**Hand-over after the visit to the rail-crane builder**

They build light overhead rail systems and sell them with their own trolleys to machine shops. They want an intelligent assist chain hoist with a sensing handle, to hang under those trolleys. Operators load castings and chucks into lathes all day. They want to guide the part and steer the lift at the same place, without looking for buttons.

**What it must do**
- Lift 200 kg through 2.8 m, at 11.5 m/min or more with full load.
- Run 40 % of the time, half of that lowering full load.
- Answer to no more than 25 N of hand force.
- Let the handle turn at least 120° each way from its middle, and the load turn all round.
- Let the operator stop it from the handle. It must hold the load when power fails. Each hoist gets a 125 % static test.
- Keep the unloaded end of the chain out of the operator's way.

**What it must fit**
- The trolley has a clevis with a 15 mm pin and a 14 mm gap. The pin stands at 35° to the long side of the space below.
- Seen from above it has 510 x 370 mm between the rails, without the mains cord.
- At the top of the lift, no more than 1,050 mm from the top of the hanger to the underside of the hook.
- 45 kg at most; two fitters hang it from a platform.
- Supply is 220 V single phase with earth, wired for a 750 W drive.

**Where it works**
Indoors. The part under the rail gets dust and is hosed down with the crane: IP55. The handle stays in dry hands.

**Business**
600 a year, a middle-priced product: it must cost clearly less than a robot arm, but nobody expects the price of a plain hoist. Our shop is a machining shop that buys its castings. There is no money for large metal dies, only for a few plastic moulds. One fitter builds each hoist at a bench, so sub-assemblies must go together apart. The customer's own people do the service.

The designer's answer:

## What the hook asks of the motor

The load is 200 kg, plus about 5 kg of handle, hook and chain: 2.0 kN. A 5 x 15 chain to EN 818-7 carries it at 2,000 / 39.3 mm² = 51 MPa.

- **Wheel:** five pockets move 2 x 15 x 5 = 150 mm a turn, an effective radius of 23.9 mm. The load asks 48 N m; I design for 49.
- **Gears:** 72/17 x 65/16 = 17.2 to 1, at 92 % efficiency.
- **Motor:** 49 / (17.2 x 0.92) = 3.1 N m. A 750 W servo motor gives 4.8 N m at 1,500 rpm.
- **Speed:** 1,500 / 17.2 x 0.15 = 13.1 m/min.

The motor's 14.4 N m peak puts 228 N m on the wheel, or 9.5 kN in the chain. There is no slipping clutch, so keys, pins and end stops must bear this. The drive trips at 1.6 times the rated load.

## Choices that shape the hoist

| Question | Chosen | Loses, and why |
|---|---|---|
| Drive line | Motor in front of the chain, its coupling beside the wheel | All in one row: the 52 mm coupling adds its length, 460 + 52 = 512 mm, over 510 |
| Reduction | Two helical stages | One stage: even at module 1 the gear is about 303 mm across; half the motor, the centre distance and the gear's radius add up to 65 + 160 + 152 = 377 mm, over 370 |
| Wheel | Five pockets | Four: the lift pulses by 14 % of its speed, instead of 9 % |
| Steering | Sliding grip in the load line | Pendant beside the load: takes a hand off the part |
| Weighing | Cell in the handle | Cell at the hanger: also weighs the body and feels every tug on the mains cord |
| Housing | Aluminium | Iron: the block fills 5.1 litres; even if only a third is metal, iron adds 1.7 x 4.5 = 7.7 kg and breaks the 45 kg limit |

## A drive folded round the chain

The load chain falls straight under the lug, so the load does not tilt the body. The lug's eye is 16 mm in a 12 mm blade, which is turned by 35° to suit the clevis.

The wheel's axis lies 24 mm behind the chain and the motor's 84 mm in front. The pinion shaft runs past the wheel to the gears at the far side. The first stage has module 1, the second 1.5, because the second carries over four times the torque. The output gear sits on two 6 mm keys. One alone would see 20.7 kN / (2.5 x 25 mm) = 331 MPa at peak; two that share evenly see half.

The 40 mm jaw coupling's spider is rated for 17 N m, above the motor's peak. Each shaft turns in two ball bearings held between seat floors with 0.25 mm of play. The motor's flange bearing is the exception: it is fixed with retaining compound.

## Keeping the chain in its way

Two steel guide halves wrap the wheel and leave 0.75 to 1 mm round the links. A 6 mm stripper stands in the wheel's groove and peels off the slack side, which slants 20° toward the container. Flared cross plates line up the links before they enter.

A collar, a buffer spring and a magnet ring sit at each end of the chain. A reed switch stops the drive before the ring touches. If it fails, the lower stop sees 9.5 + 2.0 = 11.5 kN. A link's round nose seats between two 6 mm dowels and wedges them apart, so each takes about 7.25 kN in double shear: 7,250 / 56.5 = 128 MPa. Their bending is higher, an estimated 560 MPa, so they are hardened. The spinning rotor's blow comes on top and must be worked out before release.

## The handle as part of the load line

The load passes from a chain anchor through a thrust bearing, the chassis, a 1 t cell and a 12 mm rod to the coupling. A second thrust bearing there lets the hook turn freely. A 500 kg cell is rated for 4.9 kN, and the motor's peak pull of 9.5 kN is 1.9 times that; the 1 t cell is rated for 9.8 kN. That is only 3 % above an estimate, so its maker must confirm what overload it bears. The handle's thinnest section under the full pull is the 6 mm anchor pin: 9,500 / 55.6 = 171 MPa in double shear at peak pull. Across its 6 mm slot it bends at up to 9,500 x 6 / 4 / 20.7 = 688 MPa, so it must be ordered quenched and tempered, with a yield of 900 MPa.

The grip slides 8 mm each way on the rod, between two springs. Its magnet passes a Hall sensor. The plastic shells carry no load. A pin in a curved way stops the handle at 150° each way, before it winds up its cable.

## Holding, braking and heat

The spring-applied brake gives 9 N m at the motor, or 9 x 17.2 = 155 N m at the wheel: 3.2 times the load. The stop button opens two contacts, one in the plus and one in the minus of two relays; either relay removes the drive's torque enable and the brake's supply.

Lowering gives back 2.0 kN x 0.218 m/s = 436 W, of which about 350 W reaches the resistor. Lowering for 20 % of the time makes that 70 W on average. A sealed 300 W resistor on the housing's back passes it to the casting. The drive sits on a milled pad in the cover, which is its heat sink.

## Making 600 a year without large dies

| Pieces | Material | Process | What it asks of the shape |
|---|---|---|---|
| Housing, cover, gear lid | A356 | Sand cast, machined | Draft, rounded corners inside, seats cut afterwards |
| Wheel, gears, toothed shafts | 16MnCr5 | Turned, hobbed or milled, case hardened | Run-out for the hob |
| Guide halves | 42CrMo4 | Milled, hardened | Ways open at the joint |
| Stripper, entry plates | 450 HB wear steel | Laser cut, flares milled | Flat |
| Bearing plate | S355 | Milled | Same outline as the guides |
| Motor casing | 6063 | Extruded, bored | One section all along |
| Motor flange, end plate | 6061 | Milled | Spigots |
| Anchor, rod, coupling, fork | 42CrMo4 | Turned | Round; anchor and fork are slotted afterwards |
| Head shells | PC-ABS | Injection moulded | 3 mm wall, draft |
| Container | PP | Injection moulded | 3 mm wall, 1.5° draft |
| Grip | NBR | Moulded on its tube | Mould parts along the axis |

Bought: stator, rotor, brake, coupling, bearings, seals, drive, 24 V supply, resistor, chain, hook, cell, sensors, buttons and display.

## Cables that follow 2.8 m of lift

A coiled cable with 3.2 m of working length hangs round the chain and carries 24 V, the bus and both stop channels. At the housing a clip takes its pull, not its plug. Motor and brake leads reach the cover by a dry 20 mm duct past the grease. Plugs on one board differ in size, except the two mains plugs, which are wired alike.

## Bench order and service

1. Seals, inner guide, wheel with stripper, outer guide and bearing plate go into the housing.
2. Shafts and gears follow, then the dowelled lid.
3. The motor is built apart and bolted on over the coupling.
4. The cover, with drive and supply, hangs on a tether while it is wired.
5. Chain, stops and container follow, and last the finished handle.

Guides and bearing plate have puller threads and come out past the mounted motor.

## Check against the brief

| Target | Verdict |
|---|---|
| 200 kg, 2.8 m | Met, 3.1 of 4.8 N m, and about 2.9 m of chain before the lower stop |
| 11.5 m/min | Met, 13.1 |
| 40 % duty | To be tested; an estimated 25 K rise of the housing from the resistor alone; the heat of motor and gears has to be added |
| 25 N hand force | To be tested; estimated 5 to 20 N |
| Handle 120° each way, load all round | Met, 150° and free |
| Stop at the handle, hold without power | Met, brake 3.2 times the load |
| 125 % static test | To be tested on each hoist |
| Slack chain out of the way | Met, in the container |
| Clevis, 15 mm pin and 14 mm gap | Met, 16 mm eye and 12 mm blade at 35° |
| 510 x 370 mm | Met, 460 x 326 |
| 1,050 mm headroom | Met, 934 |
| 45 kg | Met, an estimated 40 |
| 220 V with earth, 750 W | Met, a 220 V 750 W drive; housing, cover, motor and resistor plate are earthed |
| IP55 under the rail | To be tested; gears, motor and electrics lie behind gaskets and seals, but the chain's way is open |
| Middle price | Not costed; the parts list must be priced first |
| No large dies, few plastic moulds | Met, sand castings, one extrusion die for the motor casing, three injection moulds and the grip's |
| Sub-assemblies apart | Met, wheel, motor, cover and handle |
| Service by the customer | Not shown; his fitters must try it on a first hoist |

Trade-offs, the second and fourth still open:
- The handle is not sealed and is for dry rooms only.
- Without a clutch, the 500 kg hook depends on the drive's trip. It acts at 3.1 kN, but the motor could pull 9.5 kN. The grade 80 hook breaks only above 4 x 4.9 = 19.6 kN, but it must give way to one rated above 9.5 kN.
- The 1 t cell weighs more coarsely than a 500 kg one: the rated load uses a fifth of its range, not two fifths.
- The encoder's offset must be taught with no load on the hook, also after a motor change. The brake opens for this and a load could drop, so the drive refuses to teach unless the handle's cell reads an empty hook. A faulty cell would defeat this, so a second check must be added.

design.py (build123d, millimetres) builds the pieces and their assembly, and ends with product, the parts list, where each made piece names the folder of its shop programs. Its other words: bodies: what moves as one, the first standing still; joins: how the copies of a body hold; joints: a tree, each at 0 in the pose drawn; stops: copies that meet at the end of a range; couples: gears, screws, belts and cables; springs: their two ends; cables: drawn only; order: each copy with the way it comes from, and how far; show: about six seconds of the product at work; stands: false if it is held, hung or bolted down; mounted: what a wall, door or bench holds; carries: the load of its use; yearly: how many are made in a year; spec: the ratings, loads, sizes and flows of such a product; drives: what moves each axis; tools: tool points with their payload. Part 1 of 4:

FILE: design.py
"""Servo chain hoist for 200 kg with an in-line sensing handle.

The hoist's own frame has its origin where the load chain crosses the height of the motor axis.
Round pieces of the drive have their axis on z, and that z is the hoist's x.
The handle's own frame has its origin on the chain, at the underside of the head.
"""
import functools
import math
from typing import NamedTuple

from build123d import *


WAYS = {"+X": (1, 0, 0), "-X": (-1, 0, 0), "+Y": (0, 1, 0), "-Y": (0, -1, 0), "+Z": (0, 0, 1), "-Z": (0, 0, -1)}
COARSE = {3: 0.5, 4: 0.7, 5: 0.8, 6: 1, 8: 1.25, 10: 1.5, 12: 1.75}  # ISO metric pitches
POINT = 0.3  # height of a 118 degree drill's point, in diameters
LEAD_IN = 0.5
BREAK = 0.4  # on cut edges that a hand meets
RING_SLOPE = math.tan(math.radians(20))  # of the lead-ins that an O-ring passes, to ISO 3601-2


class Holes(NamedTuple):
    """Equal holes in the face that looks toward `way` and lies at `level`; `at` gives their other two coordinates."""
    way: str
    level: float
    at: list
    d: float
    depth: float
    thread: float = 0  # tapped length
    fine: float = 0  # pitch, if not coarse
    through: bool = False
    reamed: bool = False
    counterbore: tuple = ()  # diameter, depth
    countersink: float = 0

    @property
    def pitch(self):
        return self.fine or COARSE[self.d]

    @property
    def drill(self):
        return round((self.d - self.pitch) * 10 + 0.01) / 10 if self.thread else self.d

    def points(self, above=0.0):
        k = "XYZ".index(self.way[1])
        return [Vector(*p[:k], self.level, *p[k:]) + Vector(WAYS[self.way]) * above for p in self.at]

    def places(self, above=0.0):
        """Where a screw or pin stands in each hole, `above` the face."""
        return [Location(Plane(p, z_dir=WAYS[self.way])) for p in self.points(above)]


class Seat(NamedTuple):
    """A stepped bore in the face that looks toward `way`: (diameter, depth) from the mouth down."""
    way: str
    level: float
    at: tuple
    steps: list
    lead_in: tuple = (LEAD_IN, LEAD_IN)  # width, depth


class Teeth(NamedTuple):
    """Helical involute teeth from z0 to z1; the module is the normal one, and a positive helix is right-handed."""
    module: float
    count: int
    helix: float
    shift: float
    z0: float
    z1: float

    @property
    def radius(self):
        return self.module * self.count / 2 / math.cos(math.radians(self.helix))

    @property
    def tip_d(self):
        return 2 * (self.radius + self.module * (1 + self.shift))

    def twist(self, z):
        return math.degrees((z - self.z0) * math.tan(math.radians(self.helix)) / self.radius)


class Keyway(NamedTuple):
    """For a parallel key to DIN 6885 from z0 to z1, on the +x side of a shaft."""
    shaft: float
    width: float
    z0: float
    z1: float
    run_out: float = 0  # an open way goes on so far past z0, and its key, square at that end, slides in after the hub
    angles: tuple = (0,)

    @property
    def floor(self):
        return self.shaft / 2 - (self.width + 1) / 2

    @property
    def roof(self):
        return self.floor + self.width + 0.3


def polar(radius, angle, centre=(0, 0)):
    return centre[0] + radius * math.cos(math.radians(angle)), centre[1] + radius * math.sin(math.radians(angle))


def bolt_circle(diameter, count, first=0):
    return [polar(diameter / 2, first + 360 * k / count) for k in range(count)]


def grid(us, vs):
    return [(u, v) for u in us for v in vs]


def rounded_box(u0, u1, v0, v1, r):
    """The four corner circles (u, v, radius) of a rectangle."""
    return [(u0 + r, v0 + r, r), (u1 - r, v0 + r, r), (u1 - r, v1 - r, r), (u0 + r, v1 - r, r)]


def stepped(z, rows, inside=False):
    """The outline (diameter, z) of a shaft or bore that starts at z: rows are (diameter, end), and each outer edge gets its lead-in."""
    way, points = -1 if inside else 1, []
    for k, (d, end) in enumerate(rows):
        drops = [way * (d - rows[n][0]) / 2 if 0 <= n < len(rows) else LEAD_IN for n in (k - 1, k + 1)]
        first, last = (min(LEAD_IN, drop) if drop > 0.1 else 0 for drop in drops)
        points += [(d - way * 2 * first, z), (d, z + first), (d, end - last), (d - way * 2 * last, end)]
        z = end
    return [p for k, p in enumerate(points) if k == 0 or math.dist(p, points[k - 1]) > 1e-6]


# ---- Ratings
RATED_KG = 200
STROKE = 2800
MOTOR_NM, MOTOR_PEAK_NM, MOTOR_RPM = 4.8, 14.4, 1500  # 0.75 kW
GEAR_EFFICIENCY = 0.92
# There is no slipping clutch: the drive trips when the motor's current shows 1.6 times the rated load. Keys, pins and end stops bear its peak torque too.

# ---- Fits and standard sizes
K6 = 0.01  # a bearing journal or hub seat stands this much over its size
N7 = 0.02  # a hole that grips its dowel is this much under its size; bearings slide into seats of their own size
SLIP = 0.02  # the clearance of a gear on its seat, and of a bearing set in retaining compound
PRESS, BONDED = 0.05, 0.1  # interference, and room for adhesive
RUNNING = 0.05
END_FLOAT = 0.25
SEAL_WASHER = 1
GASKET, GASKET_GAP = 0.5, 0.4  # free and squeezed
COVER_GASKET, COVER_GAP = 1, 0.8
REAR_GASKET, REAR_GAP = 2, 1.3  # closed-cell EPDM, soft enough to seal between the resistor plate's screws
DRAFT_OUT, DRAFT_IN, CAST_FILLET = 1, 1.5, 3
B6205, B6203, B6202, B6201 = (25, 52, 15), (17, 40, 12), (15, 35, 11), (12, 32, 10)  # bore, outside, width
B51101 = (12, 26, 9)
WHEEL_SEAL, PINION_SEAL = (25, 37, 5), (15, 26, 7)  # radial shaft seals to DIN 3760
MAGNET = (6, 3)
BOARD = 1.6

# ---- Chain, 5 x 15 to EN 818-7
WIRE, PITCH, LINK_WIDTH = 5, 15, 17
POCKETS = 5
MM_PER_DEGREE = 2 * PITCH * POCKETS / 360
HINGE_R = 24.41  # the links' joints lie on this circle of the wheel
SLACK_SLANT = 20  # the slack side leaves toward the container

# ---- Gear train
HELIX, SHIFT, BACKLASH = 15, 0.3, 0.06
GEAR_FLOOR, HOUSING_LEFT, HOUSING_RIGHT = -41, -77, 56
LID_FACE = HOUSING_LEFT - GASKET_GAP
PINION = Teeth(1, 17, HELIX, SHIFT, LID_FACE, -60)
FIRST_GEAR = Teeth(1, 72, -HELIX, -SHIFT, -76, -62)
SECOND_PINION = Teeth(1.5, 16, -HELIX, SHIFT, FIRST_GEAR.z1, -42)
OUTPUT_GEAR = Teeth(1.5, 65, HELIX, -SHIFT, -61, -43)
RATIO = FIRST_GEAR.count / PINION.count * OUTPUT_GEAR.count / SECOND_PINION.count
MIDDLE_DROP = 8
WHEEL_AXIS = (24, 0)  # y, z
MIDDLE_AXIS = (WHEEL_AXIS[0] - math.sqrt((SECOND_PINION.radius + OUTPUT_GEAR.radius) ** 2 - MIDDLE_DROP ** 2), -MIDDLE_DROP)
MOTOR_AXIS = (MIDDLE_AXIS[0] - math.sqrt((PINION.radius + FIRST_GEAR.radius) ** 2 - MIDDLE_DROP ** 2), 0)

GUIDE_HALF = 16
WHEEL_D, WHEEL_HALF, WHEEL_SHOULDER = 56, 13, GUIDE_HALF + 1
OUTPUT_HUB_END, FIRST_HUB_END = -71, -77
WHEEL_KEY = Keyway(22, 6, OUTPUT_HUB_END, OUTPUT_GEAR.z1, 8, (0, 180))
DIRT_COLLAR = 50  # one each side of the pockets keeps the chain's grit off the bearings
WHEEL_PROFILE = stepped(OUTPUT_HUB_END - 4, [(WHEEL_KEY.shaft - SLIP, OUTPUT_GEAR.z1), (B6205[0] + K6, -WHEEL_SHOULDER), (30, -GUIDE_HALF), (DIRT_COLLAR, -WHEEL_HALF),
                                             (WHEEL_D, WHEEL_HALF), (DIRT_COLLAR, GUIDE_HALF), (30, WHEEL_SHOULDER), (B6205[0] + K6, WHEEL_SHOULDER + B6205[2])])
LINK_GROOVE = (29, -3.5, 3.5)  # diameter, from, to: the standing links run here
WHEEL_CLIP = (21, OUTPUT_HUB_END - 1.3, OUTPUT_HUB_END)  # DIN 471 22
POCKET_FLOOR, POCKET_LENGTH, POCKET_WIDTH, POCKET_FILLET = 19.6, 25.8, 17.8, 2
# A flat link swings in and out about the far joint of the standing link next to it, so each end of a pocket opens in a flank that is swept about that joint
FLANK_PIVOT = polar(HINGE_R, 360 / POCKETS - math.degrees(math.asin((PITCH + WIRE) / 2 / HINGE_R)))
FLANK_D, FLANK_R, FLANK_SWING = 17.6, 15.9, (28, 75)  # the swept circle, its centre from the pivot, and degrees from the pocket's floor
OUTPUT_PROFILE = stepped(OUTPUT_HUB_END, [(38, OUTPUT_GEAR.z0)])[:-2] + [(38, OUTPUT_GEAR.z0), (OUTPUT_GEAR.tip_d, OUTPUT_GEAR.z0), (OUTPUT_GEAR.tip_d, OUTPUT_GEAR.z1)]
OUTPUT_BORE = stepped(OUTPUT_HUB_END, [(WHEEL_KEY.shaft, OUTPUT_GEAR.z1)], inside=True)
MIDDLE_KEY = Keyway(20, 6, FIRST_HUB_END, FIRST_HUB_END + 14, 7)
MIDDLE_CLIP = (19, FIRST_HUB_END - 1.3, FIRST_HUB_END)  # DIN 471 20
MIDDLE_TAIL = -91
MIDDLE_PROFILE = stepped(MIDDLE_TAIL, [(B6201[0] + K6, MIDDLE_TAIL + B6201[2]), (16.5, FIRST_HUB_END - 3), (MIDDLE_KEY.shaft - SLIP, SECOND_PINION.z0),
                                       (SECOND_PINION.tip_d, SECOND_PINION.z1), (21.5, GEAR_FLOOR), (B6203[0] + K6, GEAR_FLOOR + B6203[2])])
MIDDLE_CENTRE = Holes("-Z", MIDDLE_TAIL, [(0, 0)], 5, 13, thread=10)  # the outer bearing is drawn on by this thread, so that no ball takes the force
FIRST_PROFILE = [(24, FIRST_HUB_END), (24, FIRST_GEAR.z0), (FIRST_GEAR.tip_d, FIRST_GEAR.z0), (FIRST_GEAR.tip_d, FIRST_GEAR.z1)]
FIRST_BORE = stepped(FIRST_HUB_END, [(MIDDLE_KEY.shaft, FIRST_GEAR.z1)], inside=True)
COUPLING_D, COUPLING_X = 40, (-13, 5, 19, 39)  # hub, jaws, hub
GUARD_D, GUARD_BORE, GUARD_X = 48, 44, (-19, 40)  # a tube that keeps the leads off the coupling
PINION_TAIL, MAGNET_FACE = -93, -98.6
PINION_KEY = Keyway(14, 5, -11, 3)
PINION_PROFILE = stepped(PINION_TAIL, [(B6202[0] + K6, PINION.z0), (PINION.tip_d, PINION.z1), (20, GEAR_FLOOR), (B6202[0] + K6, COUPLING_X[0]), (PINION_KEY.shaft + K6, COUPLING_X[1])])
PINION_NECK = (15, PINION.z1, -46)  # room for the hob to run out
HOLDER_PROFILE = stepped(MAGNET_FACE, [(10, PINION_TAIL), (6, PINION_TAIL + 6)])  # keeps the encoder's magnet off the steel
HOLDER_SEAT = Holes("-Z", PINION_TAIL, [(0, 0)], 6 + BONDED, 6.5)
HOLDER_MAGNET = Holes("-Z", MAGNET_FACE, [(0, 0)], MAGNET[0] + BONDED, MAGNET[1])

# ---- Motor
FRAME = 130
HALF = FRAME / 2
NOTCH, NOTCH_R, MOTOR_EDGE_R = 41, 8, 2
RIB_GROOVES, RIB_GROOVE = (23.5, 28, 32.5, 37), 2
CASING_END, MOTOR_END, END_STEP, CAP_END, CAP_D = 174, 186, 3, 231, 75
STATOR_D, STATOR_BORE, STACK, WINDING = 110, 66, (80, 140), 14
STATOR_STOP_D, CASING_MOUTH, CASING_Z = 108, 110.5, (HOUSING_RIGHT + GASKET_GAP, CASING_END - GASKET_GAP)
CASING_BORE = stepped(CASING_Z[0], [(STATOR_STOP_D, STACK[0]), (STATOR_D + BONDED, STACK[1] + 1), (CASING_MOUTH, CASING_Z[1])], inside=True)
LEAD_CHANNEL, LEAD_ANGLE = (5, 59.5), 155  # width, reach from the axis and place: the brake lead passes the stator inside the gasket's land
CASING_SCREWS = grid((-32, 32), (-52, 52))
CASING_TAPS = [Holes(way, z, CASING_SCREWS, 5, 18, thread=14) for way, z in zip(("-Z", "+Z"), CASING_Z)]
FLANGE_FACE, FLANGE_SIZE, SPIGOT_D, SPIGOT = 44, 118, 110, 3  # 130 servo flange: spigot 110, four M8 on a 145 circle
FLANGE_BOLTS = bolt_circle(145, 4, 45)
FLANGE_OUTLINE = rounded_box(-FLANGE_SIZE / 2, FLANGE_SIZE / 2, -FLANGE_SIZE / 2, FLANGE_SIZE / 2, 8)
FLANGE_BOSS, END_BOSS = (64, 61), (68, 167)  # diameter, face
FLANGE_SEAT = Seat("+Z", FLANGE_BOSS[1], (0, 0), [(B6205[1] + SLIP, B6205[2]), (44, FLANGE_BOSS[1] - FLANGE_FACE + SPIGOT)])  # the fixed bearing, set in retaining compound
FLANGE_HOLES = Holes("+Z", HOUSING_RIGHT, FLANGE_BOLTS, 9, HOUSING_RIGHT - FLANGE_FACE, through=True)
FLANGE_TIES = Holes("-Z", FLANGE_FACE, CASING_SCREWS, 5.5, HOUSING_RIGHT - FLANGE_FACE, through=True, counterbore=(10, 5.5))
FLANGE_LEADS = Holes("+Z", HOUSING_RIGHT + SPIGOT, [polar(41, LEAD_ANGLE)], 15, HOUSING_RIGHT - FLANGE_FACE + 2 * SPIGOT, through=True)
FLANGE_EARTH = Holes("-Z", FLANGE_FACE - SPIGOT, [(-33, -23)], 4, 13, thread=10)
BRAKE_FACE, BRAKE_D, BRAKE_LENGTH, BRAKE_CIRCLE = 183, 66, 36, 57
BRAKE_HUB = (184, 200)
END_SEAT = Seat("-Z", END_BOSS[1], (0, 0), [(B6203[1], B6203[2] + END_FLOAT), (32, BRAKE_FACE - END_BOSS[1])])
SEAT_LEAD_IN, NOSE_LEAD_IN = 1.2, 0.9  # the cap's O-ring passes one on the end plate and one on the cap's nose; their edges are rounded off
CAP_SEAT = Seat("+Z", MOTOR_END, (0, 0), [(CAP_D, MOTOR_END - BRAKE_FACE)], (SEAT_LEAD_IN * RING_SLOPE, SEAT_LEAD_IN))
END_TIES = Holes("+Z", MOTOR_END - END_STEP, CASING_SCREWS, 5.5, MOTOR_END - END_STEP - CASING_END, through=True, counterbore=FLANGE_TIES.counterbore)
END_BRAKE = Holes("+Z", BRAKE_FACE, bolt_circle(BRAKE_CIRCLE, 3), 4, BRAKE_FACE - END_BOSS[1], thread=BRAKE_FACE - END_BOSS[1], through=True)
END_LEAD = Holes("+Z", BRAKE_FACE, [polar(28, LEAD_ANGLE)], 5, BRAKE_FACE - END_BOSS[1], through=True)
CAP_WALL, CAP_FLOOR, CAP_EDGE_R, CAP_RING = 3, 224, 5, (72, 1.5)
CAP_NOSE, CAP_SHOULDER = 72.6, BRAKE_FACE + 2
CAP_PROFILE = [(CAP_NOSE - 2 * NOSE_LEAD_IN * RING_SLOPE, BRAKE_FACE), (CAP_NOSE, BRAKE_FACE + NOSE_LEAD_IN), (CAP_NOSE, CAP_SHOULDER),
               (CAP_D - 0.1, CAP_SHOULDER), (CAP_D - 0.1, CAP_END, CAP_EDGE_R)]
CAP_BORE = [(CAP_D - 2 * CAP_WALL, BRAKE_FACE), (CAP_D - 2 * CAP_WALL, CAP_FLOOR), (0, CAP_FLOOR)]
CAP_HOLES = Holes("+Z", CAP_END, bolt_circle(BRAKE_CIRCLE, 3, 90), 3.4, CAP_END - CAP_FLOOR, through=True, counterbore=(7, 4.2))
MOTOR_KEY, BRAKE_KEY = Keyway(22, 6, 21, 37), Keyway(14, 5, 186, 198)
ROTOR_BORE = 28
MOTOR_PROFILE = stepped(COUPLING_X[2], [(MOTOR_KEY.shaft, COUPLING_X[3]), (B6205[0] + K6, FLANGE_BOSS[1]), (32, STACK[0]), (ROTOR_BORE + PRESS, STACK[1]),
                                        (22, END_BOSS[1]), (B6203[0] + K6, BRAKE_HUB[0]), (BRAKE_KEY.shaft, 204)])
BRAKE_CLIP = (13.4, BRAKE_HUB[1], BRAKE_HUB[1] + 1.1)  # DIN 471 14

# ---- Chain guide
GUIDE_BOX = (-17, 92, -54.5, 41)  # y0, y1, z0, z1: guides and bearing plate draw out past the motor
GUIDE_OUTLINE = rounded_box(*GUIDE_BOX, 12)
WHEEL_ROOM = Seat("+X", 0, WHEEL_AXIS, [(WHEEL_D + 1.5, WHEEL_HALF + 0.5), (B6205[1] + 1, GUIDE_HALF)])
STANDING_WAY, FLAT_WAY = (19, 3.25), (7, 9.25)  # width, depth in each half
FUNNEL = (12, 8, 10.5)  # each mouth flares from so far inside the guide, toward a circle so far under it, of this radius
GUIDE_SCREWS = [(-7, 30), (81, 30), (81, -22), (22, -45)]
GUIDE_PULLERS, PLATE_PULLERS = [(81, 4), (16, -35)], [(81, 4), (-6, -18)]  # threads to draw them out by
STRIPPER, STRIPPER_NOSE_R, STRIPPER_PINS = 6, 15.2, [(30, -35), (45, -45)]
STRIPPER_HOLES = [Holes("+X", STRIPPER / 2, at, d, STRIPPER, through=True) for at, d in ((GUIDE_SCREWS[3:], 6.6), (STRIPPER_PINS, 6.1))]
PLATE_END = 40
PLATE_SEAT = Seat("-X", GUIDE_HALF, WHEEL_AXIS, [(B6205[1], WHEEL_SHOULDER + B6205[2] + END_FLOAT - GUIDE_HALF), (44, 17.5)])
PLATE_HOLES = Holes("+X", PLATE_END, GUIDE_SCREWS, 6.6, PLATE_END - GUIDE_HALF, through=True, counterbore=(11, 6))
PLATE_THREADS = Holes("+X", PLATE_END, PLATE_PULLERS, 6, 16, thread=12)

# ---- Housing
FRONT, BACK, EDGE = -149, 147, 1.5
PARTING = -22
GEAR_CHAMBER, OUTPUT_ROOM_D = [(*WHEEL_AXIS, 51), (*MOTOR_AXIS, 24), (*MIDDLE_AXIS, 42)], 106  # cast, and milled round the output gear
MOTOR_CHAMBER_D = 103
WIRING_CHAMBER = rounded_box(100, 140, -46, 50, 8)
CHAIN_POCKET = rounded_box(*(v + s * RUNNING for v, s in zip(GUIDE_BOX, (-1, 1, -1, 1))), 11)
MOTOR_RECESS = [(y + MOTOR_AXIS[0], z, r + 0.25) for y, z, r in FLANGE_OUTLINE]
RECESS_FLOOR = FLANGE_FACE - GASKET_GAP
SPIGOT_SEAT = Seat("+X", RECESS_FLOOR, MOTOR_AXIS, [(SPIGOT_D + 0.1, SPIGOT)])
WHEEL_SEAT = Seat("+X", -GUIDE_HALF, WHEEL_AXIS, [(B6205[1], 16), (WHEEL_SEAL[1], 22), (28, -GUIDE_HALF - GEAR_FLOOR)])
MIDDLE_SEAT = Seat("-X", GEAR_FLOOR, MIDDLE_AXIS, [(B6203[1], B6203[2]), (32, 13.5)])
PINION_SEAT = Seat("-X", GEAR_FLOOR, MOTOR_AXIS, [(B6202[1], B6202[2]), (PINION_SEAL[1], 19), (18, -GUIDE_HALF - GEAR_FLOOR)])
GUARD_SEAT = Seat("+X", -GUIDE_HALF, MOTOR_AXIS, [(GUARD_D + BONDED, -GUIDE_HALF - GUARD_X[0])])
LID_SCREWS = [(71, -47), (71, 47), (-30, 47), (-92, 34), (-113, -14), (-76, -47)]
LID_DOWELS = [(87, 0), (-62, 42)]
COVER_SCREWS, COVER_DOWELS = grid((FRONT + 6.5, BACK - 6.5), (-55, 59)), [(-135, 53), (133, -53)]
HOUSING_LID = Holes("-X", HOUSING_LEFT, LID_SCREWS, 6, 18, thread=14)
HOUSING_DOWELS = Holes("-X", HOUSING_LEFT, LID_DOWELS, 6 - N7, 12, reamed=True)
HOUSING_COVER = Holes("-X", HOUSING_LEFT, COVER_SCREWS, 6, 18, thread=14)
HOUSING_COVER_DOWELS = Holes("-X", HOUSING_LEFT, COVER_DOWELS, 4 - N7, 8, reamed=True)
DUCT = Holes("-X", HOUSING_LEFT, [(-118, 27)], 20, 72)  # dry way from the motor chamber to the cover
HOUSING_GUIDE = Holes("+X", -GUIDE_HALF, GUIDE_SCREWS, 6, 16, thread=12.5)
HOUSING_MOTOR = Holes("+X", RECESS_FLOOR, [(MOTOR_AXIS[0] + y, z) for y, z in FLANGE_BOLTS], 8, 20, thread=16)
HOUSING_REAR = Holes("+X", HOUSING_RIGHT, grid((104, 136), (-57.5, 57.5)), 4, 13, thread=10)
EARTH_HOLE, TETHER_HOLE = (Holes("-X", HOUSING_LEFT, [(93, z)], 4, 13, thread=10) for z in (50, -48))
MAINS_HOLE = Holes("+Y", BACK, [(-46, 25)], 20, 10, thread=10, fine=1.5, through=True)  # M20 gland

# ---- Lug
LUG_TURN, LUG_HEIGHT, LUG_FLANGE, LUG_PILOT = 35, 60, (65, 6), (20, 4)
BLADE, BLADE_OUTLINE = 12, [(-18.5, 6), (18.5, 6), (18.5, 24, 8), (6, LUG_HEIGHT, 4), (-6, LUG_HEIGHT, 4), (-18.5, 24, 8)]
LUG_EYE = Holes("+X", BLADE / 2, [(0, 38)], 16, BLADE, through=True, countersink=17)
LUG_CIRCLE = 46
LUG_HOLES = Holes("+Z", LUG_FLANGE[1], bolt_circle(LUG_CIRCLE, 4, 45), 9, LUG_FLANGE[1], through=True)
LUG_PROFILE = stepped(-LUG_PILOT[1], [(LUG_PILOT[0] - RUNNING, 0), (LUG_FLANGE[0], LUG_FLANGE[1])])
HOUSING_LUG = Holes("+Z", HALF, bolt_circle(LUG_CIRCLE, 4, 45 + LUG_TURN), 8, 19.5, thread=16)
LUG_SEAT = Seat("+Z", HALF, (0, 0), [(LUG_PILOT[0], LUG_PILOT[1] + 0.5)])

# ---- Underside
BOTTOM_WALL = HALF + GUIDE_BOX[2]
SLACK_Y = 73
CHAIN_HOLES = Holes("-Z", -HALF, [(0, 0), (0, SLACK_Y)], 25, BOTTOM_WALL + 3, through=True)
ENTRY, ENTRY_OUTLINE, CROSS = 8, rounded_box(-29, 29, -18, 18, 8), (19, 6.5)  # one under each chain hole
ENTRY_FLARES = ((-HALF - ENTRY, 1, 3), (-HALF, -1, 1.5))  # face, the way into the plate, and the size of the chamfer round the cross
ENTRY_HOLES = Holes("-Z", -HALF - ENTRY, [(-21, 0), (21, 0)], 5.5, ENTRY, through=True, countersink=11.2)
HOUSING_ENTRY = Holes("-Z", -HALF, [(x, y) for _, y in CHAIN_HOLES.at for x, _ in ENTRY_HOLES.at], 5, 14, thread=10)
BRACKET, BRACKET_R, BRACKET_LEG, BRACKET_BOLT_Z = 2, 2, 22, -78
BRACKET_SCREWS, BRACKET_WINDOW = grid((-46, 46), (60, 118)), rounded_box(-32, 32, 53, 127, 6)
HOUSING_BRACKET = Holes("-Z", -HALF, BRACKET_SCREWS, 5, 13, thread=10)
BRACKET_HOLES = Holes("+Z", -HALF, BRACKET_SCREWS, 5.5, BRACKET, through=True)
SENSOR, SENSOR_HOLES, SENSOR_REACH = (26, 14, 6), (-8, 8), 32  # each reed points at its chain, along the ring magnet's field, and lies on aluminium
UPPER_SENSOR, LOWER_SENSOR = (0, -SENSOR_REACH), (0, SLACK_Y + SENSOR_REACH)
HOUSING_SENSORS = Holes("-Z", -HALF, [(x, y + dy) for x, y in (UPPER_SENSOR, LOWER_SENSOR) for dy in SENSOR_HOLES], 3, 12, thread=9.5)
SENSOR_LEADS = Holes("-Z", -HALF, [(26, -55), (18, 118)], 8, 28, thread=11, through=True)  # M8 glands
COIL_SOCKET = Holes("-Z", -HALF, [(6, -55)], 10, 34, thread=13, fine=1, through=True)
COIL_CLIP_HOLE = Holes("-Z", -HALF, [(-50, -24)], 4, 11, thread=8)  # the coil hangs in a clip, not on its plug

# ---- Gear lid
LID, LID_BOSS_FACE, LID_HALF = 10, -101.4, 57.5  # its top and bottom edges are milled to pass the cover's mouth
LID_OUTLINE = [(*LID_SCREWS[0], 12), (*LID_DOWELS[0], 9), (*LID_SCREWS[1], 12), (*LID_SCREWS[2], 12), (*LID_SCREWS[3], 9), (*LID_SCREWS[4], 9), (*LID_SCREWS[5], 12)]
INTERFACE_AT, INTERFACE_SIZE, INTERFACE_HOLES = (26, 0), (116, 80), grid((-53, 53), (-35, 35))
ENCODER_SIZE, ENCODER_HOLES = (46, 26), [(-18.5, 0), (18.5, 0)]
LID_POSTS = [(INTERFACE_AT[0] + y, INTERFACE_AT[1] + z) for y, z in INTERFACE_HOLES]
LID_BOSSES = [(*MOTOR_AXIS, 24.5, LID_BOSS_FACE), (*MIDDLE_AXIS, 26, -98), *((*p, 5.5, LID_BOSS_FACE) for p in LID_POSTS)]  # y, z, radius, face
LID_MIDDLE_SEAT = Seat("+X", LID_FACE, MIDDLE_AXIS, [(B6201[1], LID_FACE - MIDDLE_TAIL + END_FLOAT), (26, 15)])
LID_PINION_SEAT = Seat("+X", LID_FACE, MOTOR_AXIS, [(B6202[1], B6202[2] + END_FLOAT), (PINION_SEAL[1], 19), (18, LID_FACE - LID_BOSS_FACE)])
LID_RECESS = Seat("-X", LID_BOSS_FACE, MOTOR_AXIS, [(28, 2.5)])  # for the underside of the encoder board
LID_HOLES = Holes("-X", LID_FACE - LID, LID_SCREWS, 6.6, LID, through=True, counterbore=(12, 1.5))
LID_DOWEL_HOLE = Holes("+X", LID_FACE, LID_DOWELS[:1], 6, LID, through=True, reamed=True)
LID_SLOT = (7, 6 + SLIP)  # length, width: the second dowel stands in a slot that points at the first, so their distance may scatter
LID_BOARD_HOLES = Holes("-X", LID_BOSS_FACE, LID_POSTS + [(MOTOR_AXIS[0], u) for u, _ in ENCODER_HOLES], 3, 10.5, thread=8)

# ---- Drive cover
COVER_END, COVER_FLANGE, COVER_Z, COVER_CORNER, COVER_LEDGE = -229, 8, (-66, 70), 26, 14.5
COVER_FACE, COVER_WALL, COVER_FLOOR = HOUSING_LEFT - COVER_GAP, 6, COVER_END + 8
COVER_RIM, COVER_MOUTH = (56.5, 12), 58.5  # inner rims at top and bottom (height, depth), milled to leave 6.5 of land on the housing
MOUTH_CUTS = [rounded_box(-126.5, 124.5, *sorted((side * COVER_MOUTH, side * (COVER_MOUTH - 13))), 6.25) for side in (-1, 1)]
SINK, SINK_FACE = rounded_box(-100, 98, -41, 41, 10), COVER_FLOOR + 2  # a milled pad on the end wall takes the heat of drive and supply
COVER_HOLES = Holes("+X", COVER_FACE, COVER_SCREWS, 6.6, COVER_FLANGE, through=True)
COVER_DOWEL_HOLES = Holes("+X", COVER_FACE, COVER_DOWELS, 4.2, 5, countersink=5)  # blind within the flange, with play for the dowels' distance
COVER_EARTH, COVER_TETHER = (Holes("+X", COVER_FACE, [(121, z)], 4, 13, thread=10) for z in (38, -22))
COVER_BOSS = (5, 19)  # radius, length
DRIVE_AT, DRIVE_SIZE, DRIVE_HOLES = (18, 0), (160, 104), grid((-70, 70), (-35, 35))
SUPPLY_AT, SUPPLY_SIZE, SUPPLY_HOLES = (-85, 0), (30, 99, 82), [(0, -37), (0, 37)]
DRIVE_MOUNTS, SUPPLY_MOUNTS = (Holes("-X", COVER_END, [(c[0] + y, c[1] + z) for y, z in holes], d, SINK_FACE - COVER_END, through=True, counterbore=(well, 5),
                                     countersink=well + 2 * BREAK)
                               for c, holes, d, well in ((DRIVE_AT, DRIVE_HOLES, 4.5, 8), (SUPPLY_AT, SUPPLY_HOLES, 3.4, 7)))

# ---- Braking resistor on the housing's back, and the plate that takes its lead into the wiring chamber
# Lowering the rated load gives it 350 W for 13 s, 70 W on average at 40 % duty; the housing sheds that at 25 K
REAR_PLATE, REAR_OUTLINE = 4, rounded_box(95, 145, -63.5, 63.5, 5)
REAR_FACE = HOUSING_RIGHT + REAR_GAP
RESISTOR_X, RESISTOR_SIZE, RESISTOR_FEET, RESISTOR_FOOT = 17, (70, 100, 30), grid((-17, 17), (-57, 57)), 3
HOUSING_RESISTOR = Holes("+Y", BACK, [(RESISTOR_X + x, z) for x, z in RESISTOR_FEET], 4, 13, thread=10)
PLATE_EARTH = (111, 42)
REAR_STUD = Holes("+X", REAR_FACE + REAR_PLATE, [PLATE_EARTH], 4, REAR_PLATE, through=True)
REAR_GLAND = Holes("+X", REAR_FACE + REAR_PLATE, [(120, -10)], 12.2, REAR_PLATE, through=True)

# ---- Chain container
TUB_WIDTH, TUB_Y, TUB_TOP, TUB_BOTTOM, TUB_WALL, TUB_DRAFT = 164, (36, 141), -86, -238, 3, 1.5
TUB_NOSE_R, TUB_EDGE_R, TUB_RIBS, TUB_RIB_PITCH, TUB_RIB = 20, 5, 11, 13, (2, 1)  # a rib's radius, and how deep its centre lies
TUB_BAND = (154, 5, 1.1)  # the ribs end in a band under the rim: length, height, and how far it stands out
TAB_WIDTH, TAB_TOP, TAB_DRAFT, TAB_ROOT_R, GUSSETS, TUB_BOLTS = 112, -HALF - 0.5, 0.6, 4, (-36, 36), (-47, 47)
TUB_HOLES = [Holes(way, y, grid(TUB_BOLTS, [BRACKET_BOLT_Z]), 5.5, TUB_WALL, through=True) for way, y in zip(("-Y", "+Y"), TUB_Y)]
TUB_DRAINS = Holes("-Z", TUB_BOTTOM, grid((-45.5, 45.5), [90]), 4, TUB_WALL, through=True)
BRACKET_Y = (TUB_Y[0] + TUB_WALL, TUB_Y[1] - TUB_WALL)
CLINCH_HOLE = 6.4  # self-clinching nut M5

# ---- Limit stops on the chain
STOP_D, COLLAR, BUFFER_SPIGOT, BUFFER = 32, 20, 4, (30, 3, 47)  # spring: outside, wire, fitted length
BUFFER_BORE, SPRING_GRIP = BUFFER[0] - 2 * BUFFER[1], 0.09
COLLAR_PROFILE = stepped(-COLLAR / 2, [(STOP_D, COLLAR / 2), (BUFFER_BORE + SPRING_GRIP, COLLAR / 2 + BUFFER_SPIGOT)])
# Two hardened dowels cross the narrow arm of the collar's opening, one each side of a link, and the nose of the next link seats between them
COLLAR_PIN, COLLAR_PIN_Y = (6, 24), 7
COLLAR_SPOT = (10, 4.5)  # diameter, depth of the spot faces that their drill starts on
COLLAR_PINS = Holes("+X", STOP_D / 2, grid((-COLLAR_PIN_Y, COLLAR_PIN_Y), [0]), COLLAR_PIN[0] - N7, STOP_D, through=True, reamed=True, counterbore=COLLAR_SPOT)
COLLAR_SEAT = PITCH / 2 - WIRE + LINK_WIDTH / 2 - math.sqrt(((LINK_WIDTH + COLLAR_PIN[0]) / 2) ** 2 - COLLAR_PIN_Y ** 2)  # from the link's middle to the dowels
RING, RING_MAGNET, RING_FLOOR = 18, (28, 20, 8), 2  # the magnet lies 8 under the rim that strikes the entry plate, too far to cling to it
RING_PROFILE = stepped(-BUFFER_SPIGOT, [(BUFFER_BORE + SPRING_GRIP, 0), (STOP_D, RING)])
RING_BORE = stepped(-BUFFER_SPIGOT, [(19, RING_FLOOR), (RING_MAGNET[0] + BONDED, RING)], inside=True)
COLLAR_LINK, FALL_LINKS = 10, 19  # counted from the handle; the upper reed trips with the ring 20 under the entry plate, and the lift's top is where it has stopped, 7 higher

# ---- Coiled cable
COIL_R, COIL_CABLE, COIL_PITCH, COIL_TURNS, COIL_TOP, COIL_START = 28, 6, 8.35, 26, -79.5, 150
COIL_BOTTOM = COIL_TOP - COIL_PITCH * COIL_TURNS

# ---- Handle head: runs of rows (height, offset to the side, radius), with a crease between runs
HANDLE_DROP, HANDLE_TURN, HEAD_TOP, SHELL_WALL, SHELL_DRAFT = 505, 9, 175, 3, 1
PANEL_X, PANEL_Y = -5, -55
HEAD_RUNS = [[(0, 0, 22), (3, -0.5, 24.5), (7.5, -2, 33)],
             [(7.5, -2, 33), (11.5, PANEL_X, 52)],
             [(11.5, PANEL_X, 52), (13.5, PANEL_X, 56.5), (18, PANEL_X, 59.5)],
             [(18, PANEL_X, 59.5), (31, PANEL_X, 62), (46, PANEL_X, 63), (62, PANEL_X, 61.5), (76, -4.5, 58.5)],
             [(76, -4.5, 58.5), (97, 0, 46.5)],
             [(97, 0, 46.5), (HEAD_TOP, 0, 35)]]
NECK_HOLE = 40
PANEL_SIDE = [(-45, 2), (PANEL_Y, 18), (PANEL_Y, 76), (-46, 97)]  # y, z: the flat front, with a crease under and over the display
DISPLAY_Z, WINDOW, WINDOW_BEVEL, DISPLAY = 44.5, (43, 32), 3, (46, 36, 5)
BUTTON_Z, BUTTON_PITCH = 86, 22
STOP_HOLE = Holes("-Y", -51, [(PANEL_X, BUTTON_Z)], 16.4, 9, through=True)
BUTTON_HOLES = Holes("-Y", -45, grid((PANEL_X - BUTTON_PITCH, PANEL_X + BUTTON_PITCH), [BUTTON_Z]), 12.4, 12, through=True)
BUTTON_WELL = 2.8  # each button has a flat seat in the sloping shoulder, with this much room round its hole
CLIP_HOLE = Holes("-Y", -39, [(0, 155)], 2.9, 12, through=True)
REAR_SOCKET = Holes("+Y", 40.5, [(0, 146)], 10.3, 7, through=True)
SHELL_SCREWS = [(-27, 145), (27, 145), (-52, 66), (42, 66), (-52, 28), (42, 28)]  # x, z
SHELL_BOSS, SHELL_PILOT, SHELL_WELL, BOSS_JOINT, BOSS_SPIGOT, WELL_FLOOR = 6.6, (2.9, 25), 7.5, -9, 1, -5
HANDLE_BOARD_Y, HANDLE_BOARD_SIZE, HANDLE_BOARD_HOLES = -39, (68, 46), grid((-29, 29), (-14, 14))
PRESENCE_HOLE, PRESENCE_LENGTH = Holes("-Z", 1, [(12, 28)], 8.2, SHELL_WALL, through=True), 22  # it looks down the back of the grip, onto the fingers of either hand
PRESENCE_BAY = (13.4, 8, 11)  # the pocket that keeps its inner nut from turning: width, room behind the sensor, height
ARM_RIB, ARM_RIB_Y, ARM_RIB_Z, ARM_RIB_ROOT = 2.2, 48, (21, 49), 1.2

# ---- Load path in the handle
ROD_D = 12 - RUNNING
CELL, CELL_TOP, CELL_THREAD = (51, 25.4, 64), 117, 12  # S-type load cell, M12, rated above the motor's peak pull
CELL_BOTTOM = CELL_TOP - CELL[2]
RIM_D, RIM_Z, BELL_D, BELL_END, BELL_THREAD, SWIVEL_TOP = 63, 160, 36, 123, (30, 1.5, 135), 162
CHASSIS_PROFILE = [(BELL_D - 1, BELL_END), (BELL_D, BELL_END + 0.5), (BELL_D, RIM_Z), *stepped(RIM_Z, [(RIM_D, HEAD_TOP)])]
BELL_RELIEF = (BELL_THREAD[0], BELL_THREAD[2], BELL_THREAD[2] + 3.15)
CHASSIS_BORE = stepped(BELL_END, [(BELL_THREAD[0], BELL_RELIEF[2]), (B51101[1], SWIVEL_TOP), (12, HEAD_TOP)], inside=True)
RIM_GROOVE = (60, 170, 172.5)
TOP_SOCKET = Holes("+Z", HEAD_TOP, [polar(23.5, 230)], 10, HEAD_TOP - RIM_Z, thread=HEAD_TOP - RIM_Z, fine=1, through=True)
RIM_SCREW = Holes("+Y", RIM_D / 2, [(0, 165)], 4, 12, thread=9)
RIM_SCREW_HOLE = Holes("+Y", 37, RIM_SCREW.at, 4.6, 5.3, through=True)
FRONT_HOLES, REAR_HOLES, COLLAR_WALL = (STOP_HOLE, BUTTON_HOLES, CLIP_HOLE), (REAR_SOCKET, RIM_SCREW_HOLE), 2
# The stud is screwed home in the cell; the two are turned in the bell until the cell stands square to the buttons, and locked there by a nut
STUD_PROFILE = stepped(CELL_TOP - CELL_THREAD, [(12, CELL_TOP), (BELL_THREAD[0], BELL_THREAD[2])])
STUD_RELIEF, STUD_NUT = (9.4, CELL_TOP - 3.15, CELL_TOP), (36, 5)
STUD_HOLES = Holes("+Z", BELL_THREAD[2], [(-9, 0), (9, 0)], 4, 5)  # for a pin spanner
ANCHOR_TOP, ANCHOR_D, ANCHOR_END, ANCHOR_THREAD = 199, 20, 137, 156
ANCHOR_PROFILE = [(ROD_D - 2, ANCHOR_END), (ROD_D, ANCHOR_END + 1), (ROD_D, HEAD_TOP + 0.5), (24, HEAD_TOP + 0.5), (24, 177), (ANCHOR_D, 184),
                  (ANCHOR_D, ANCHOR_TOP - 1), (ANCHOR_D - 2, ANCHOR_TOP)]
ANCHOR_SLOT, ANCHOR_PIN = (6, 182.5), Holes("+X", ANCHOR_D / 2, [(0, 191.75)], 6, ANCHOR_D, through=True, reamed=True)  # the pin passes a link of the least inner width to EN 818-7
LOCK_SPOT = (4, 4.5)  # diameter, depth of the spot face that a lock pin's drill starts on
# The lock pin lies in the load pin's groove, on the unloaded side
ANCHOR_LOCK = Holes("+Y", ANCHOR_D / 2, [(6.5, ANCHOR_PIN.at[0][1] - ANCHOR_PIN.d / 2)], 2, ANCHOR_D, through=True, counterbore=LOCK_SPOT)
PIN_GROOVE, LOCK_PIN = 2.5, 12
ANCHOR_COTTER = Holes("+X", 6, [(0, 141)], 3, 12, through=True)
BELL_ACCESS = Holes("+X", BELL_D / 2, ANCHOR_COTTER.at, 9, BELL_D, through=True)
# A pin in the anchor runs in a curved way in the chassis, so that the handle cannot wind its cable up
SWIVEL_R, SWIVEL_SWING, SWIVEL_WAY, SWIVEL_PIN = 8, 150, (5, 3), (3, 10)  # way: width, depth
SWIVEL_HOLE = Holes("+Z", ANCHOR_SLOT[1], [(0, -SWIVEL_R)], SWIVEL_PIN[0] - N7, ANCHOR_SLOT[1] - HEAD_TOP, through=True, reamed=True)
LAST_LINK_Z = ANCHOR_PIN.at[0][1] - (ANCHOR_PIN.d - RUNNING) / 2 + PITCH / 2 - HANDLE_DROP

# ---- Grip
GRIP_TRAVEL, LOCK_NUT = 8, 6
GRIP_ENDS = (-132, CELL_BOTTOM - LOCK_NUT - GRIP_TRAVEL)
TUBE_D, TUBE_BORE, BUSH_SEAT, BUSH_LENGTH, BUSH_FLANGE = 22, 18, 18.5, 12, 2
TUBE_Z = (GRIP_ENDS[0] + BUSH_FLANGE, GRIP_ENDS[1] - BUSH_FLANGE)
TUBE_PROFILE = [(TUBE_D, TUBE_Z[0]), (TUBE_D, TUBE_Z[1])]
TUBE_INSIDE = stepped(TUBE_Z[0], [(BUSH_SEAT, TUBE_Z[0] + BUSH_LENGTH + 1), (TUBE_BORE, TUBE_Z[1] - BUSH_LENGTH - 1), (BUSH_SEAT, TUBE_Z[1])], inside=True)
BUSH_PROFILE = stepped(-BUSH_LENGTH, [(BUSH_SEAT + PRESS, 0), (TUBE_D - 0.2, BUSH_FLANGE)])
BUSH_D = 12.1  # pressed into the tube, a bush still slides freely on the plated rod
BUSH_BORE = stepped(-BUSH_LENGTH, [(BUSH_D, BUSH_FLANGE)], inside=True)
GRIP_PROFILE = [(42, TUBE_Z[0], 1), (42, -126, 2), (28, -119, 7), (32, -100, 100), (36.5, -58, 300), (34, -35, 100), (30.5, -21, 12), (38, -12, 5), (38, 9, 1)]
GRIP_RINGS = [(33.6, -38), (33, -35), (32.6, -32), (32, -29), (31.4, -26), (31.4, -102), (30.8, -105), (30.2, -108), (29.6, -111), (29, -114)]  # diameter, z
ROD_COLLAR_Z, ROD_COLLAR = sum(GRIP_ENDS) / 2, (16, 6)
GRIP_SPRING = (16, 1.4, TUBE_Z[1] - BUSH_LENGTH - ROD_COLLAR_Z - ROD_COLLAR[1] / 2)  # outside, wire, fitted length
ARM, ARM_EYE, ARM_WIDTH, ARM_Y = 8, 32, 10, (-33, 53.5)
ARM_MAGNET = Holes("-Y", ARM_Y[0], [(0, ARM / 2)], MAGNET[0] + BONDED, MAGNET[1])
ARM_PLAY = 0.1  # the arm slips over the tube's end, which its bush swells
ARM_SEAT = Seat("+Z", ARM, (0, 0), [(TUBE_D + ARM_PLAY, ARM)])
ARM_SCREW = Holes("+X", ARM_EYE / 2, [(0, ARM / 2)], 4, 6, thread=6, through=True)

# ---- Connectors on the boards: u, v, angle, poles
PLUG_PITCH, PLUG_HEIGHT, TERMINAL_PITCH, TERMINAL_ENTRY = 2.5, 9.8, 7.62, (0, 6.3, 16)
INLET, INLET_PITCH, INLET_ENTRY = (-49, 16, -90, 3), 7.5, (0, -5, 5)  # the mains cord ends on fixed screws
FUSE_HOLE = Holes("+Z", BOARD, [(INLET[0], -11.25)], 2.7, BOARD, through=True)  # under the middle of the fuse holder
TERMINALS = {"drive": (-28, 31, 180, 3), "supply": (-28, -31, 180, 3)}  # wired alike, so either plug may go on either
INTERFACE_PLUGS = {"24 V": (50, -26.5, 90, 2), "brake": (50, -16, 90, 3), "upper limit": (50, 21.5, 90, 4), "lower limit": (1, -33, 0, 5),
                   "handle": (50, 2, 90, 8), "control": (27, -33, 0, 12)}  # no two of a size
POLE_WORDS = {2: "Two", 3: "Three", 4: "Four", 5: "Five", 6: "Six", 8: "Eight", 12: "Twelve"}
ENCODER_PLUG = (0, 8.5, 0, 6)
HANDLE_PLUGS = {"bus": (17.5, 18.5, 0, 4), "cell": (-16, 18.5, 0, 5), "buttons": (-29, 0, 90, 6), "presence": (29, 0, 90, 3)}  # no two of a size
DISPLAY_HEADERS = [(-16, 4), (16, 8)]  # v, pins: the rows differ, so the display goes in one way round only

# ---- Tool coupling and hook
COUPLING_TOP = GRIP_ENDS[0] - GRIP_TRAVEL
SLEEVE_D, SLEEVE_Z, SLEEVE_FLOOR, SLEEVE_THREAD = 50, (-190, -144), -184, (36, 1.5, -158)
ROD_PROFILE = stepped(SLEEVE_THREAD[2], [(ROD_D, ROD_COLLAR_Z - ROD_COLLAR[1] / 2), (ROD_COLLAR[0], ROD_COLLAR_Z + ROD_COLLAR[1] / 2), (ROD_D, CELL_BOTTOM + CELL_THREAD)])
ROD_THREADS = (COUPLING_TOP + 3, CELL_BOTTOM - LOCK_NUT - 3)  # where the lower and the upper thread run out
PLUG_END, PLUG_SKIRT = -167.5, (33.5, 23)  # its skirt's outside and bore
PLUG_PROFILE = [*stepped(PLUG_END, [(PLUG_SKIRT[0], SLEEVE_THREAD[2]), (SLEEVE_THREAD[0], SLEEVE_Z[1])])[:-2], (SLEEVE_THREAD[0], SLEEVE_Z[1]),
                (46, SLEEVE_Z[1]), (46, SLEEVE_Z[1] + 1), (24, COUPLING_TOP)]
PLUG_BORE = [*stepped(PLUG_END, [(PLUG_SKIRT[1], SLEEVE_THREAD[2]), (12, COUPLING_TOP)], inside=True)[:3], (12, SLEEVE_THREAD[2]), (12, COUPLING_TOP)]
PLUG_RELIEF = (33.7, SLEEVE_Z[1] - 2.65, SLEEVE_Z[1])
SLEEVE_PROFILE = [(SLEEVE_D, SLEEVE_Z[0], 8), (SLEEVE_D, SLEEVE_Z[1] - 1), (SLEEVE_D - 2, SLEEVE_Z[1])]
SLEEVE_RELIEF = (SLEEVE_THREAD[0], PLUG_END - 0.5, SLEEVE_THREAD[2] - 1)
SLEEVE_BORE = stepped(SLEEVE_Z[0], [(12, SLEEVE_FLOOR), (B51101[1], SLEEVE_RELIEF[1]), (SLEEVE_THREAD[0], SLEEVE_Z[1])], inside=True)
SLEEVE_GROOVES = [(47.5, -164, -162), (47.5, -178, -176)]
FORK_D, FORK_END, FORK_SLOT, FORK_THREAD, STEM_END = 28, -226, (11, -201), -178, -159
FORK_PROFILE = [(FORK_D, FORK_END, 4), (FORK_D, SLEEVE_Z[0] - 1), (FORK_D - 1, SLEEVE_Z[0] - 0.5), (ROD_D, SLEEVE_Z[0] - 0.5), (ROD_D, STEM_END - 1), (ROD_D - 2, STEM_END)]
FORK_PIN = Holes("+Y", FORK_D / 2, [(0, -215)], 8, FORK_D, through=True, reamed=True)
FORK_LOCK = Holes("+X", 12, [(10, FORK_PIN.at[0][1] + FORK_PIN.d / 2)], 2, 24, through=True, counterbore=LOCK_SPOT)
FORK_COTTER = ANCHOR_COTTER._replace(at=[(0, -163)])
# Set screws that reach into grooves lock both load threads wherever they stop; the sleeve's two holes also let in the cotter's punch
PLUG_SCREW = Holes("+X", SLEEVE_THREAD[0] / 2, [(0, -154.5)], 4, 13, thread=13, through=True)
SLEEVE_SCREWS = [Holes(way, side * SLEEVE_D / 2, FORK_COTTER.at, 5, 8, thread=8, through=True) for way, side in (("+X", 1), ("-X", -1))]
ROD_GROOVE, PLUG_GROOVE = ((d, h.at[0][1] - h.d / 2 - 0.1, h.at[0][1] + h.d / 2 + 0.1) for d, h in ((9, PLUG_SCREW), (31, SLEEVE_SCREWS[0])))
HOOK_EYE, HOOK_SEAT_Z, LATCH_PIVOT = (26, 12, 10), -70, (10, -19)  # eye: outside, bore, thickness

HOOK_SECTIONS = [(0, -8, 6, 4), (-2, -19, 6.5, 5), (-11, -31, 7.5, 5.5), (-21, -43, 8.5, 6.5), (-24, -57, 9, 7), (-17, -73, 9, 7),
                 (0, -80, 9, 7), (16, -73, 7.5, 6), (22, -58, 5.5, 4.5), (22, -43, 2.5, 2.5)]  # x, z, half depth, half thickness


# ======== Sketches and features that several pieces share
def path(points, closed=False):
    """Lines through (u, v) or (u, v, corner radius)."""
    spots, edges, runs = [Vector(*p[:2]) for p in points], [], []
    for k, p in enumerate(points):
        if len(p) < 3 or not closed and k in (0, len(points) - 1):
            runs.append((spots[k], None, spots[k]))
            continue
        back, on = ((spots[n % len(spots)] - spots[k]).normalized() for n in (k - 1, k + 1))
        half = math.radians(back.get_angle(on)) / 2
        middle = spots[k] + (back + on).normalized() * (p[2] / math.sin(half) - p[2])
        runs.append((spots[k] + back * (p[2] / math.tan(half)), middle, spots[k] + on * (p[2] / math.tan(half))))
    for k, (start, middle, end) in enumerate(runs):
        if middle is not None:
            edges.append(Edge.make_three_point_arc(start, middle, end))
        if (closed or k < len(runs) - 1) and (runs[(k + 1) % len(runs)][0] - end).length > 1e-6:
            edges.append(Edge.make_line(end, runs[(k + 1) % len(runs)][0]))
    return edges


def outline(points, plane=Plane.XY):
    return plane * Face(Wire(path(points, closed=True)))


def hull(circles, plane=Plane.XY, grow=0.0):
    """The face round circles (u, v, radius), which are listed anticlockwise."""
    pairs = list(zip(circles, circles[1:] + circles[:1]))
    sides = [math.degrees(math.atan2(b[1] - a[1], b[0] - a[0]) - math.acos((a[2] - b[2]) / math.dist(a[:2], b[:2]))) for a, b in pairs]
    edges = []
    for k, (a, b) in enumerate(pairs):
        sweep = (sides[k] - sides[k - 1]) % 360
        edges.append(Edge.make_three_point_arc(*(polar(a[2] + grow, sides[k - 1] + sweep * f, a) for f in (0, 0.5, 1))))
        edges.append(Edge.make_line(polar(a[2] + grow, sides[k], a), polar(b[2] + grow, sides[k], b)))
    return plane * Face(Wire(edges))


def disc(d, plane=Plane.XY, at=(0, 0)):
    return plane * Face(Wire.make_circle(d / 2, Plane((*at, 0))))


def slot(length, width, plane=Plane.XY):
    return hull([((length - width) / 2, 0, width / 2), ((width - length) / 2, 0, width / 2)], plane)


def across(x):
    """The sketch plane (y, z) at that x."""
    return Plane.YZ.offset(x)


def level(z):
    return Plane.XY.offset(z)


def half_section(outside, inside=()):
    """A turned piece's half section, from outlines (diameter, z) that both run toward +z."""
    inside = list(inside) or [(0, outside[0][1]), (0, outside[-1][1])]
    if inside[-1][1] < outside[-1][1]:
        inside.append((0, outside[-1][1]))
    return outline([(p[0] / 2, *p[1:]) for p in [*outside, *inside[::-1]]], Plane.XZ)


def ring(outside, bore, z0, z1):
    return half_section([(outside, z0), (outside, z1)], [(bore, z0), (bore, z1)])


def cut_groove(groove):
    revolve(ring(200, *groove), Axis.Z, mode=Mode.SUBTRACT)


def cut_holes(*sets):
    for holes in sets:
        shape = [(holes.drill, -holes.depth)]
        if holes.thread:
            shape += [(holes.drill, -holes.thread), (holes.d, -holes.thread)] if holes.thread < holes.depth else []
            shape[0] = (holes.d if holes.thread >= holes.depth else holes.drill, -holes.depth)
        if holes.counterbore:
            shape += [(holes.d, -holes.counterbore[1]), (holes.counterbore[0], -holes.counterbore[1])]
        mouth = holes.counterbore[0] if holes.counterbore else holes.d
        shape += [(mouth, (mouth - holes.countersink) / 2), (holes.countersink, 0)] if holes.countersink else [(mouth, 0)]
        tip = -holes.depth - (0 if holes.through else POINT * holes.drill)
        tool = Solid.revolve(half_section(shape, [(0, tip), (0, 0)]), 360, Axis.Z)
        add([place * tool for place in holes.places()], mode=Mode.SUBTRACT)


def cut_seats(*seats):
    for seat in seats:
        shape, top = [(seat.steps[0][0] + 2 * seat.lead_in[0], 0)], seat.lead_in[1]
        for d, depth in seat.steps:
            shape, top = [(d, -depth), (d, -top), *shape], depth
        mouth = Holes(seat.way, seat.level, [seat.at], 0, 0).places()[0]
        add(mouth * Solid.revolve(half_section(shape), 360, Axis.Z), mode=Mode.SUBTRACT)


def key_outline(key, past=0.0):
    """The floor of a keyway, running on `past` z0."""
    return slot(key.z1 - key.z0 + past, key.width, Plane((key.floor, 0, (key.z0 - past + key.z1) / 2), x_dir=(0, 0, 1), z_dir=(1, 0, 0)))


def cut_keyway(key):
    way = Solid.extrude(key_outline(key, key.run_out), (key.width, 0, 0))
    add([way.rotate(Axis.Z, a) for a in key.angles], mode=Mode.SUBTRACT)


def cut_hub_keyway(key):
    way = outline([(0, -key.width / 2), (key.roof, -key.width / 2), (key.roof, key.width / 2), (0, key.width / 2)])
    for a in key.angles:
        extrude(way.rotate(Axis.Z, a), 300, both=True, mode=Mode.SUBTRACT, clean=False)


def toothed(teeth):
    """The toothed part of a gear; a tooth stands on +x at z0."""
    r, slant = teeth.radius, math.cos(math.radians(teeth.helix))
    pressure = math.atan(math.tan(math.radians(20)) / slant)
    base, top = r * math.cos(pressure), teeth.tip_d / 2
    root = top - 2.25 * teeth.module
    thickness = teeth.module * (math.pi / 2 + 2 * teeth.shift * math.tan(math.radians(20))) / slant - BACKLASH

    def half(radius):
        a = math.acos(min(base / radius, 1))
        return math.degrees(thickness / (2 * r) + math.tan(pressure) - pressure - math.tan(a) + a)

    radii, step, edges = [max(base, root) + (top - max(base, root)) * k / 3 for k in range(4)], 360 / teeth.count, []
    for k in range(teeth.count):
        flanks = [[polar(q, k * step + side * half(q)) for q in radii] for side in (-1, 1)]
        feet = [polar(root, k * step + a) for a in (-half(root), half(root), step / 2, step - half(root))]
        edges += [Edge.make_spline(flanks[0]), Edge.make_three_point_arc(flanks[0][-1], polar(top, k * step), flanks[1][-1]),
                  Edge.make_spline(flanks[1][::-1]), Edge.make_three_point_arc(*feet[1:])]
        if root < base:
            edges += [Edge.make_line(feet[0], flanks[0][0]), Edge.make_line(flanks[1][0], feet[1])]
    return Solid.extrude_linear_with_rotation(level(teeth.z0) * Face(Wire(edges)), (0, 0, teeth.z0), (0, 0, teeth.z1 - teeth.z0), teeth.twist(teeth.z1))


def cut_teeth(teeth):
    """Puts teeth in the place of their turned blank."""
    cut_groove((teeth.tip_d - 6 * teeth.module, teeth.z0, teeth.z1))
    add(toothed(teeth), clean=False)


def drafted(circles, x0, x1, draft, round_end=0.0, grow=0.0):
    """A cast form that has the outline of the circles at x0 and narrows toward x1."""
    faces = [hull(circles, across(x), grow - abs(x - x0) * math.tan(math.radians(draft))) if len(circles) > 1 else
             disc(2 * (circles[0][2] + grow - abs(x - x0) * math.tan(math.radians(draft))), across(x), circles[0][:2]) for x in (x0, x1)]
    form = Solid.make_loft([f.outer_wire() for f in faces], ruled=True)
    return form.fillet(round_end, form.faces().sort_by(Axis.X)[-(x1 > x0)].edges()) if round_end else form


def peg(d, start, way, length, draft=1.0):
    """A moulded boss or core pin, d across at its start; a negative draft makes it widen."""
    return Solid.make_cone(d / 2, d / 2 - length * math.tan(math.radians(draft)), length, Plane(start, z_dir=WAYS[way]))


def block(x0, x1, y0, y1, z0, z1):
    return Solid.make_box(x1 - x0, y1 - y0, z1 - z0, Plane((x0, y0, z0)))


def cross_opening(plane):
    """The opening that a round-link chain runs through without twisting."""
    reach, half = CROSS[0] / 2, CROSS[1] / 2
    arm = [(half, -half, 0.5), (reach, -half, half), (reach, half, half)]
    return outline([(*polar(math.hypot(u, v), math.degrees(math.atan2(v, u)) + a), r) for a in range(0, 360, 90) for u, v, r in arm], plane)


# ======== Body
def housing_rooms(past=0.0):
    """The cast chambers, running on `past` the machined end faces."""
    left, right, more = HOUSING_LEFT - past, HOUSING_RIGHT + past, past * math.tan(math.radians(DRAFT_IN))
    waist = -(HOUSING_RIGHT - PARTING) * math.tan(math.radians(DRAFT_OUT))
    return [drafted(GEAR_CHAMBER, left, GEAR_FLOOR, DRAFT_IN, CAST_FILLET, more),
            drafted([(*MOTOR_AXIS, MOTOR_CHAMBER_D / 2)], right, -GUIDE_HALF, DRAFT_IN, CAST_FILLET, more),
            drafted(WIRING_CHAMBER, PARTING, right, -DRAFT_OUT, grow=waist), drafted(WIRING_CHAMBER, PARTING, left, -DRAFT_OUT, grow=waist)]


def housing_section(x):
    with BuildSketch() as section:
        Polygon((FRONT, -HALF), (BACK, -HALF), (BACK, HALF), (FRONT, HALF), align=None)
        chamfer(section.vertices(), EDGE)
    return across(x) * section.face()
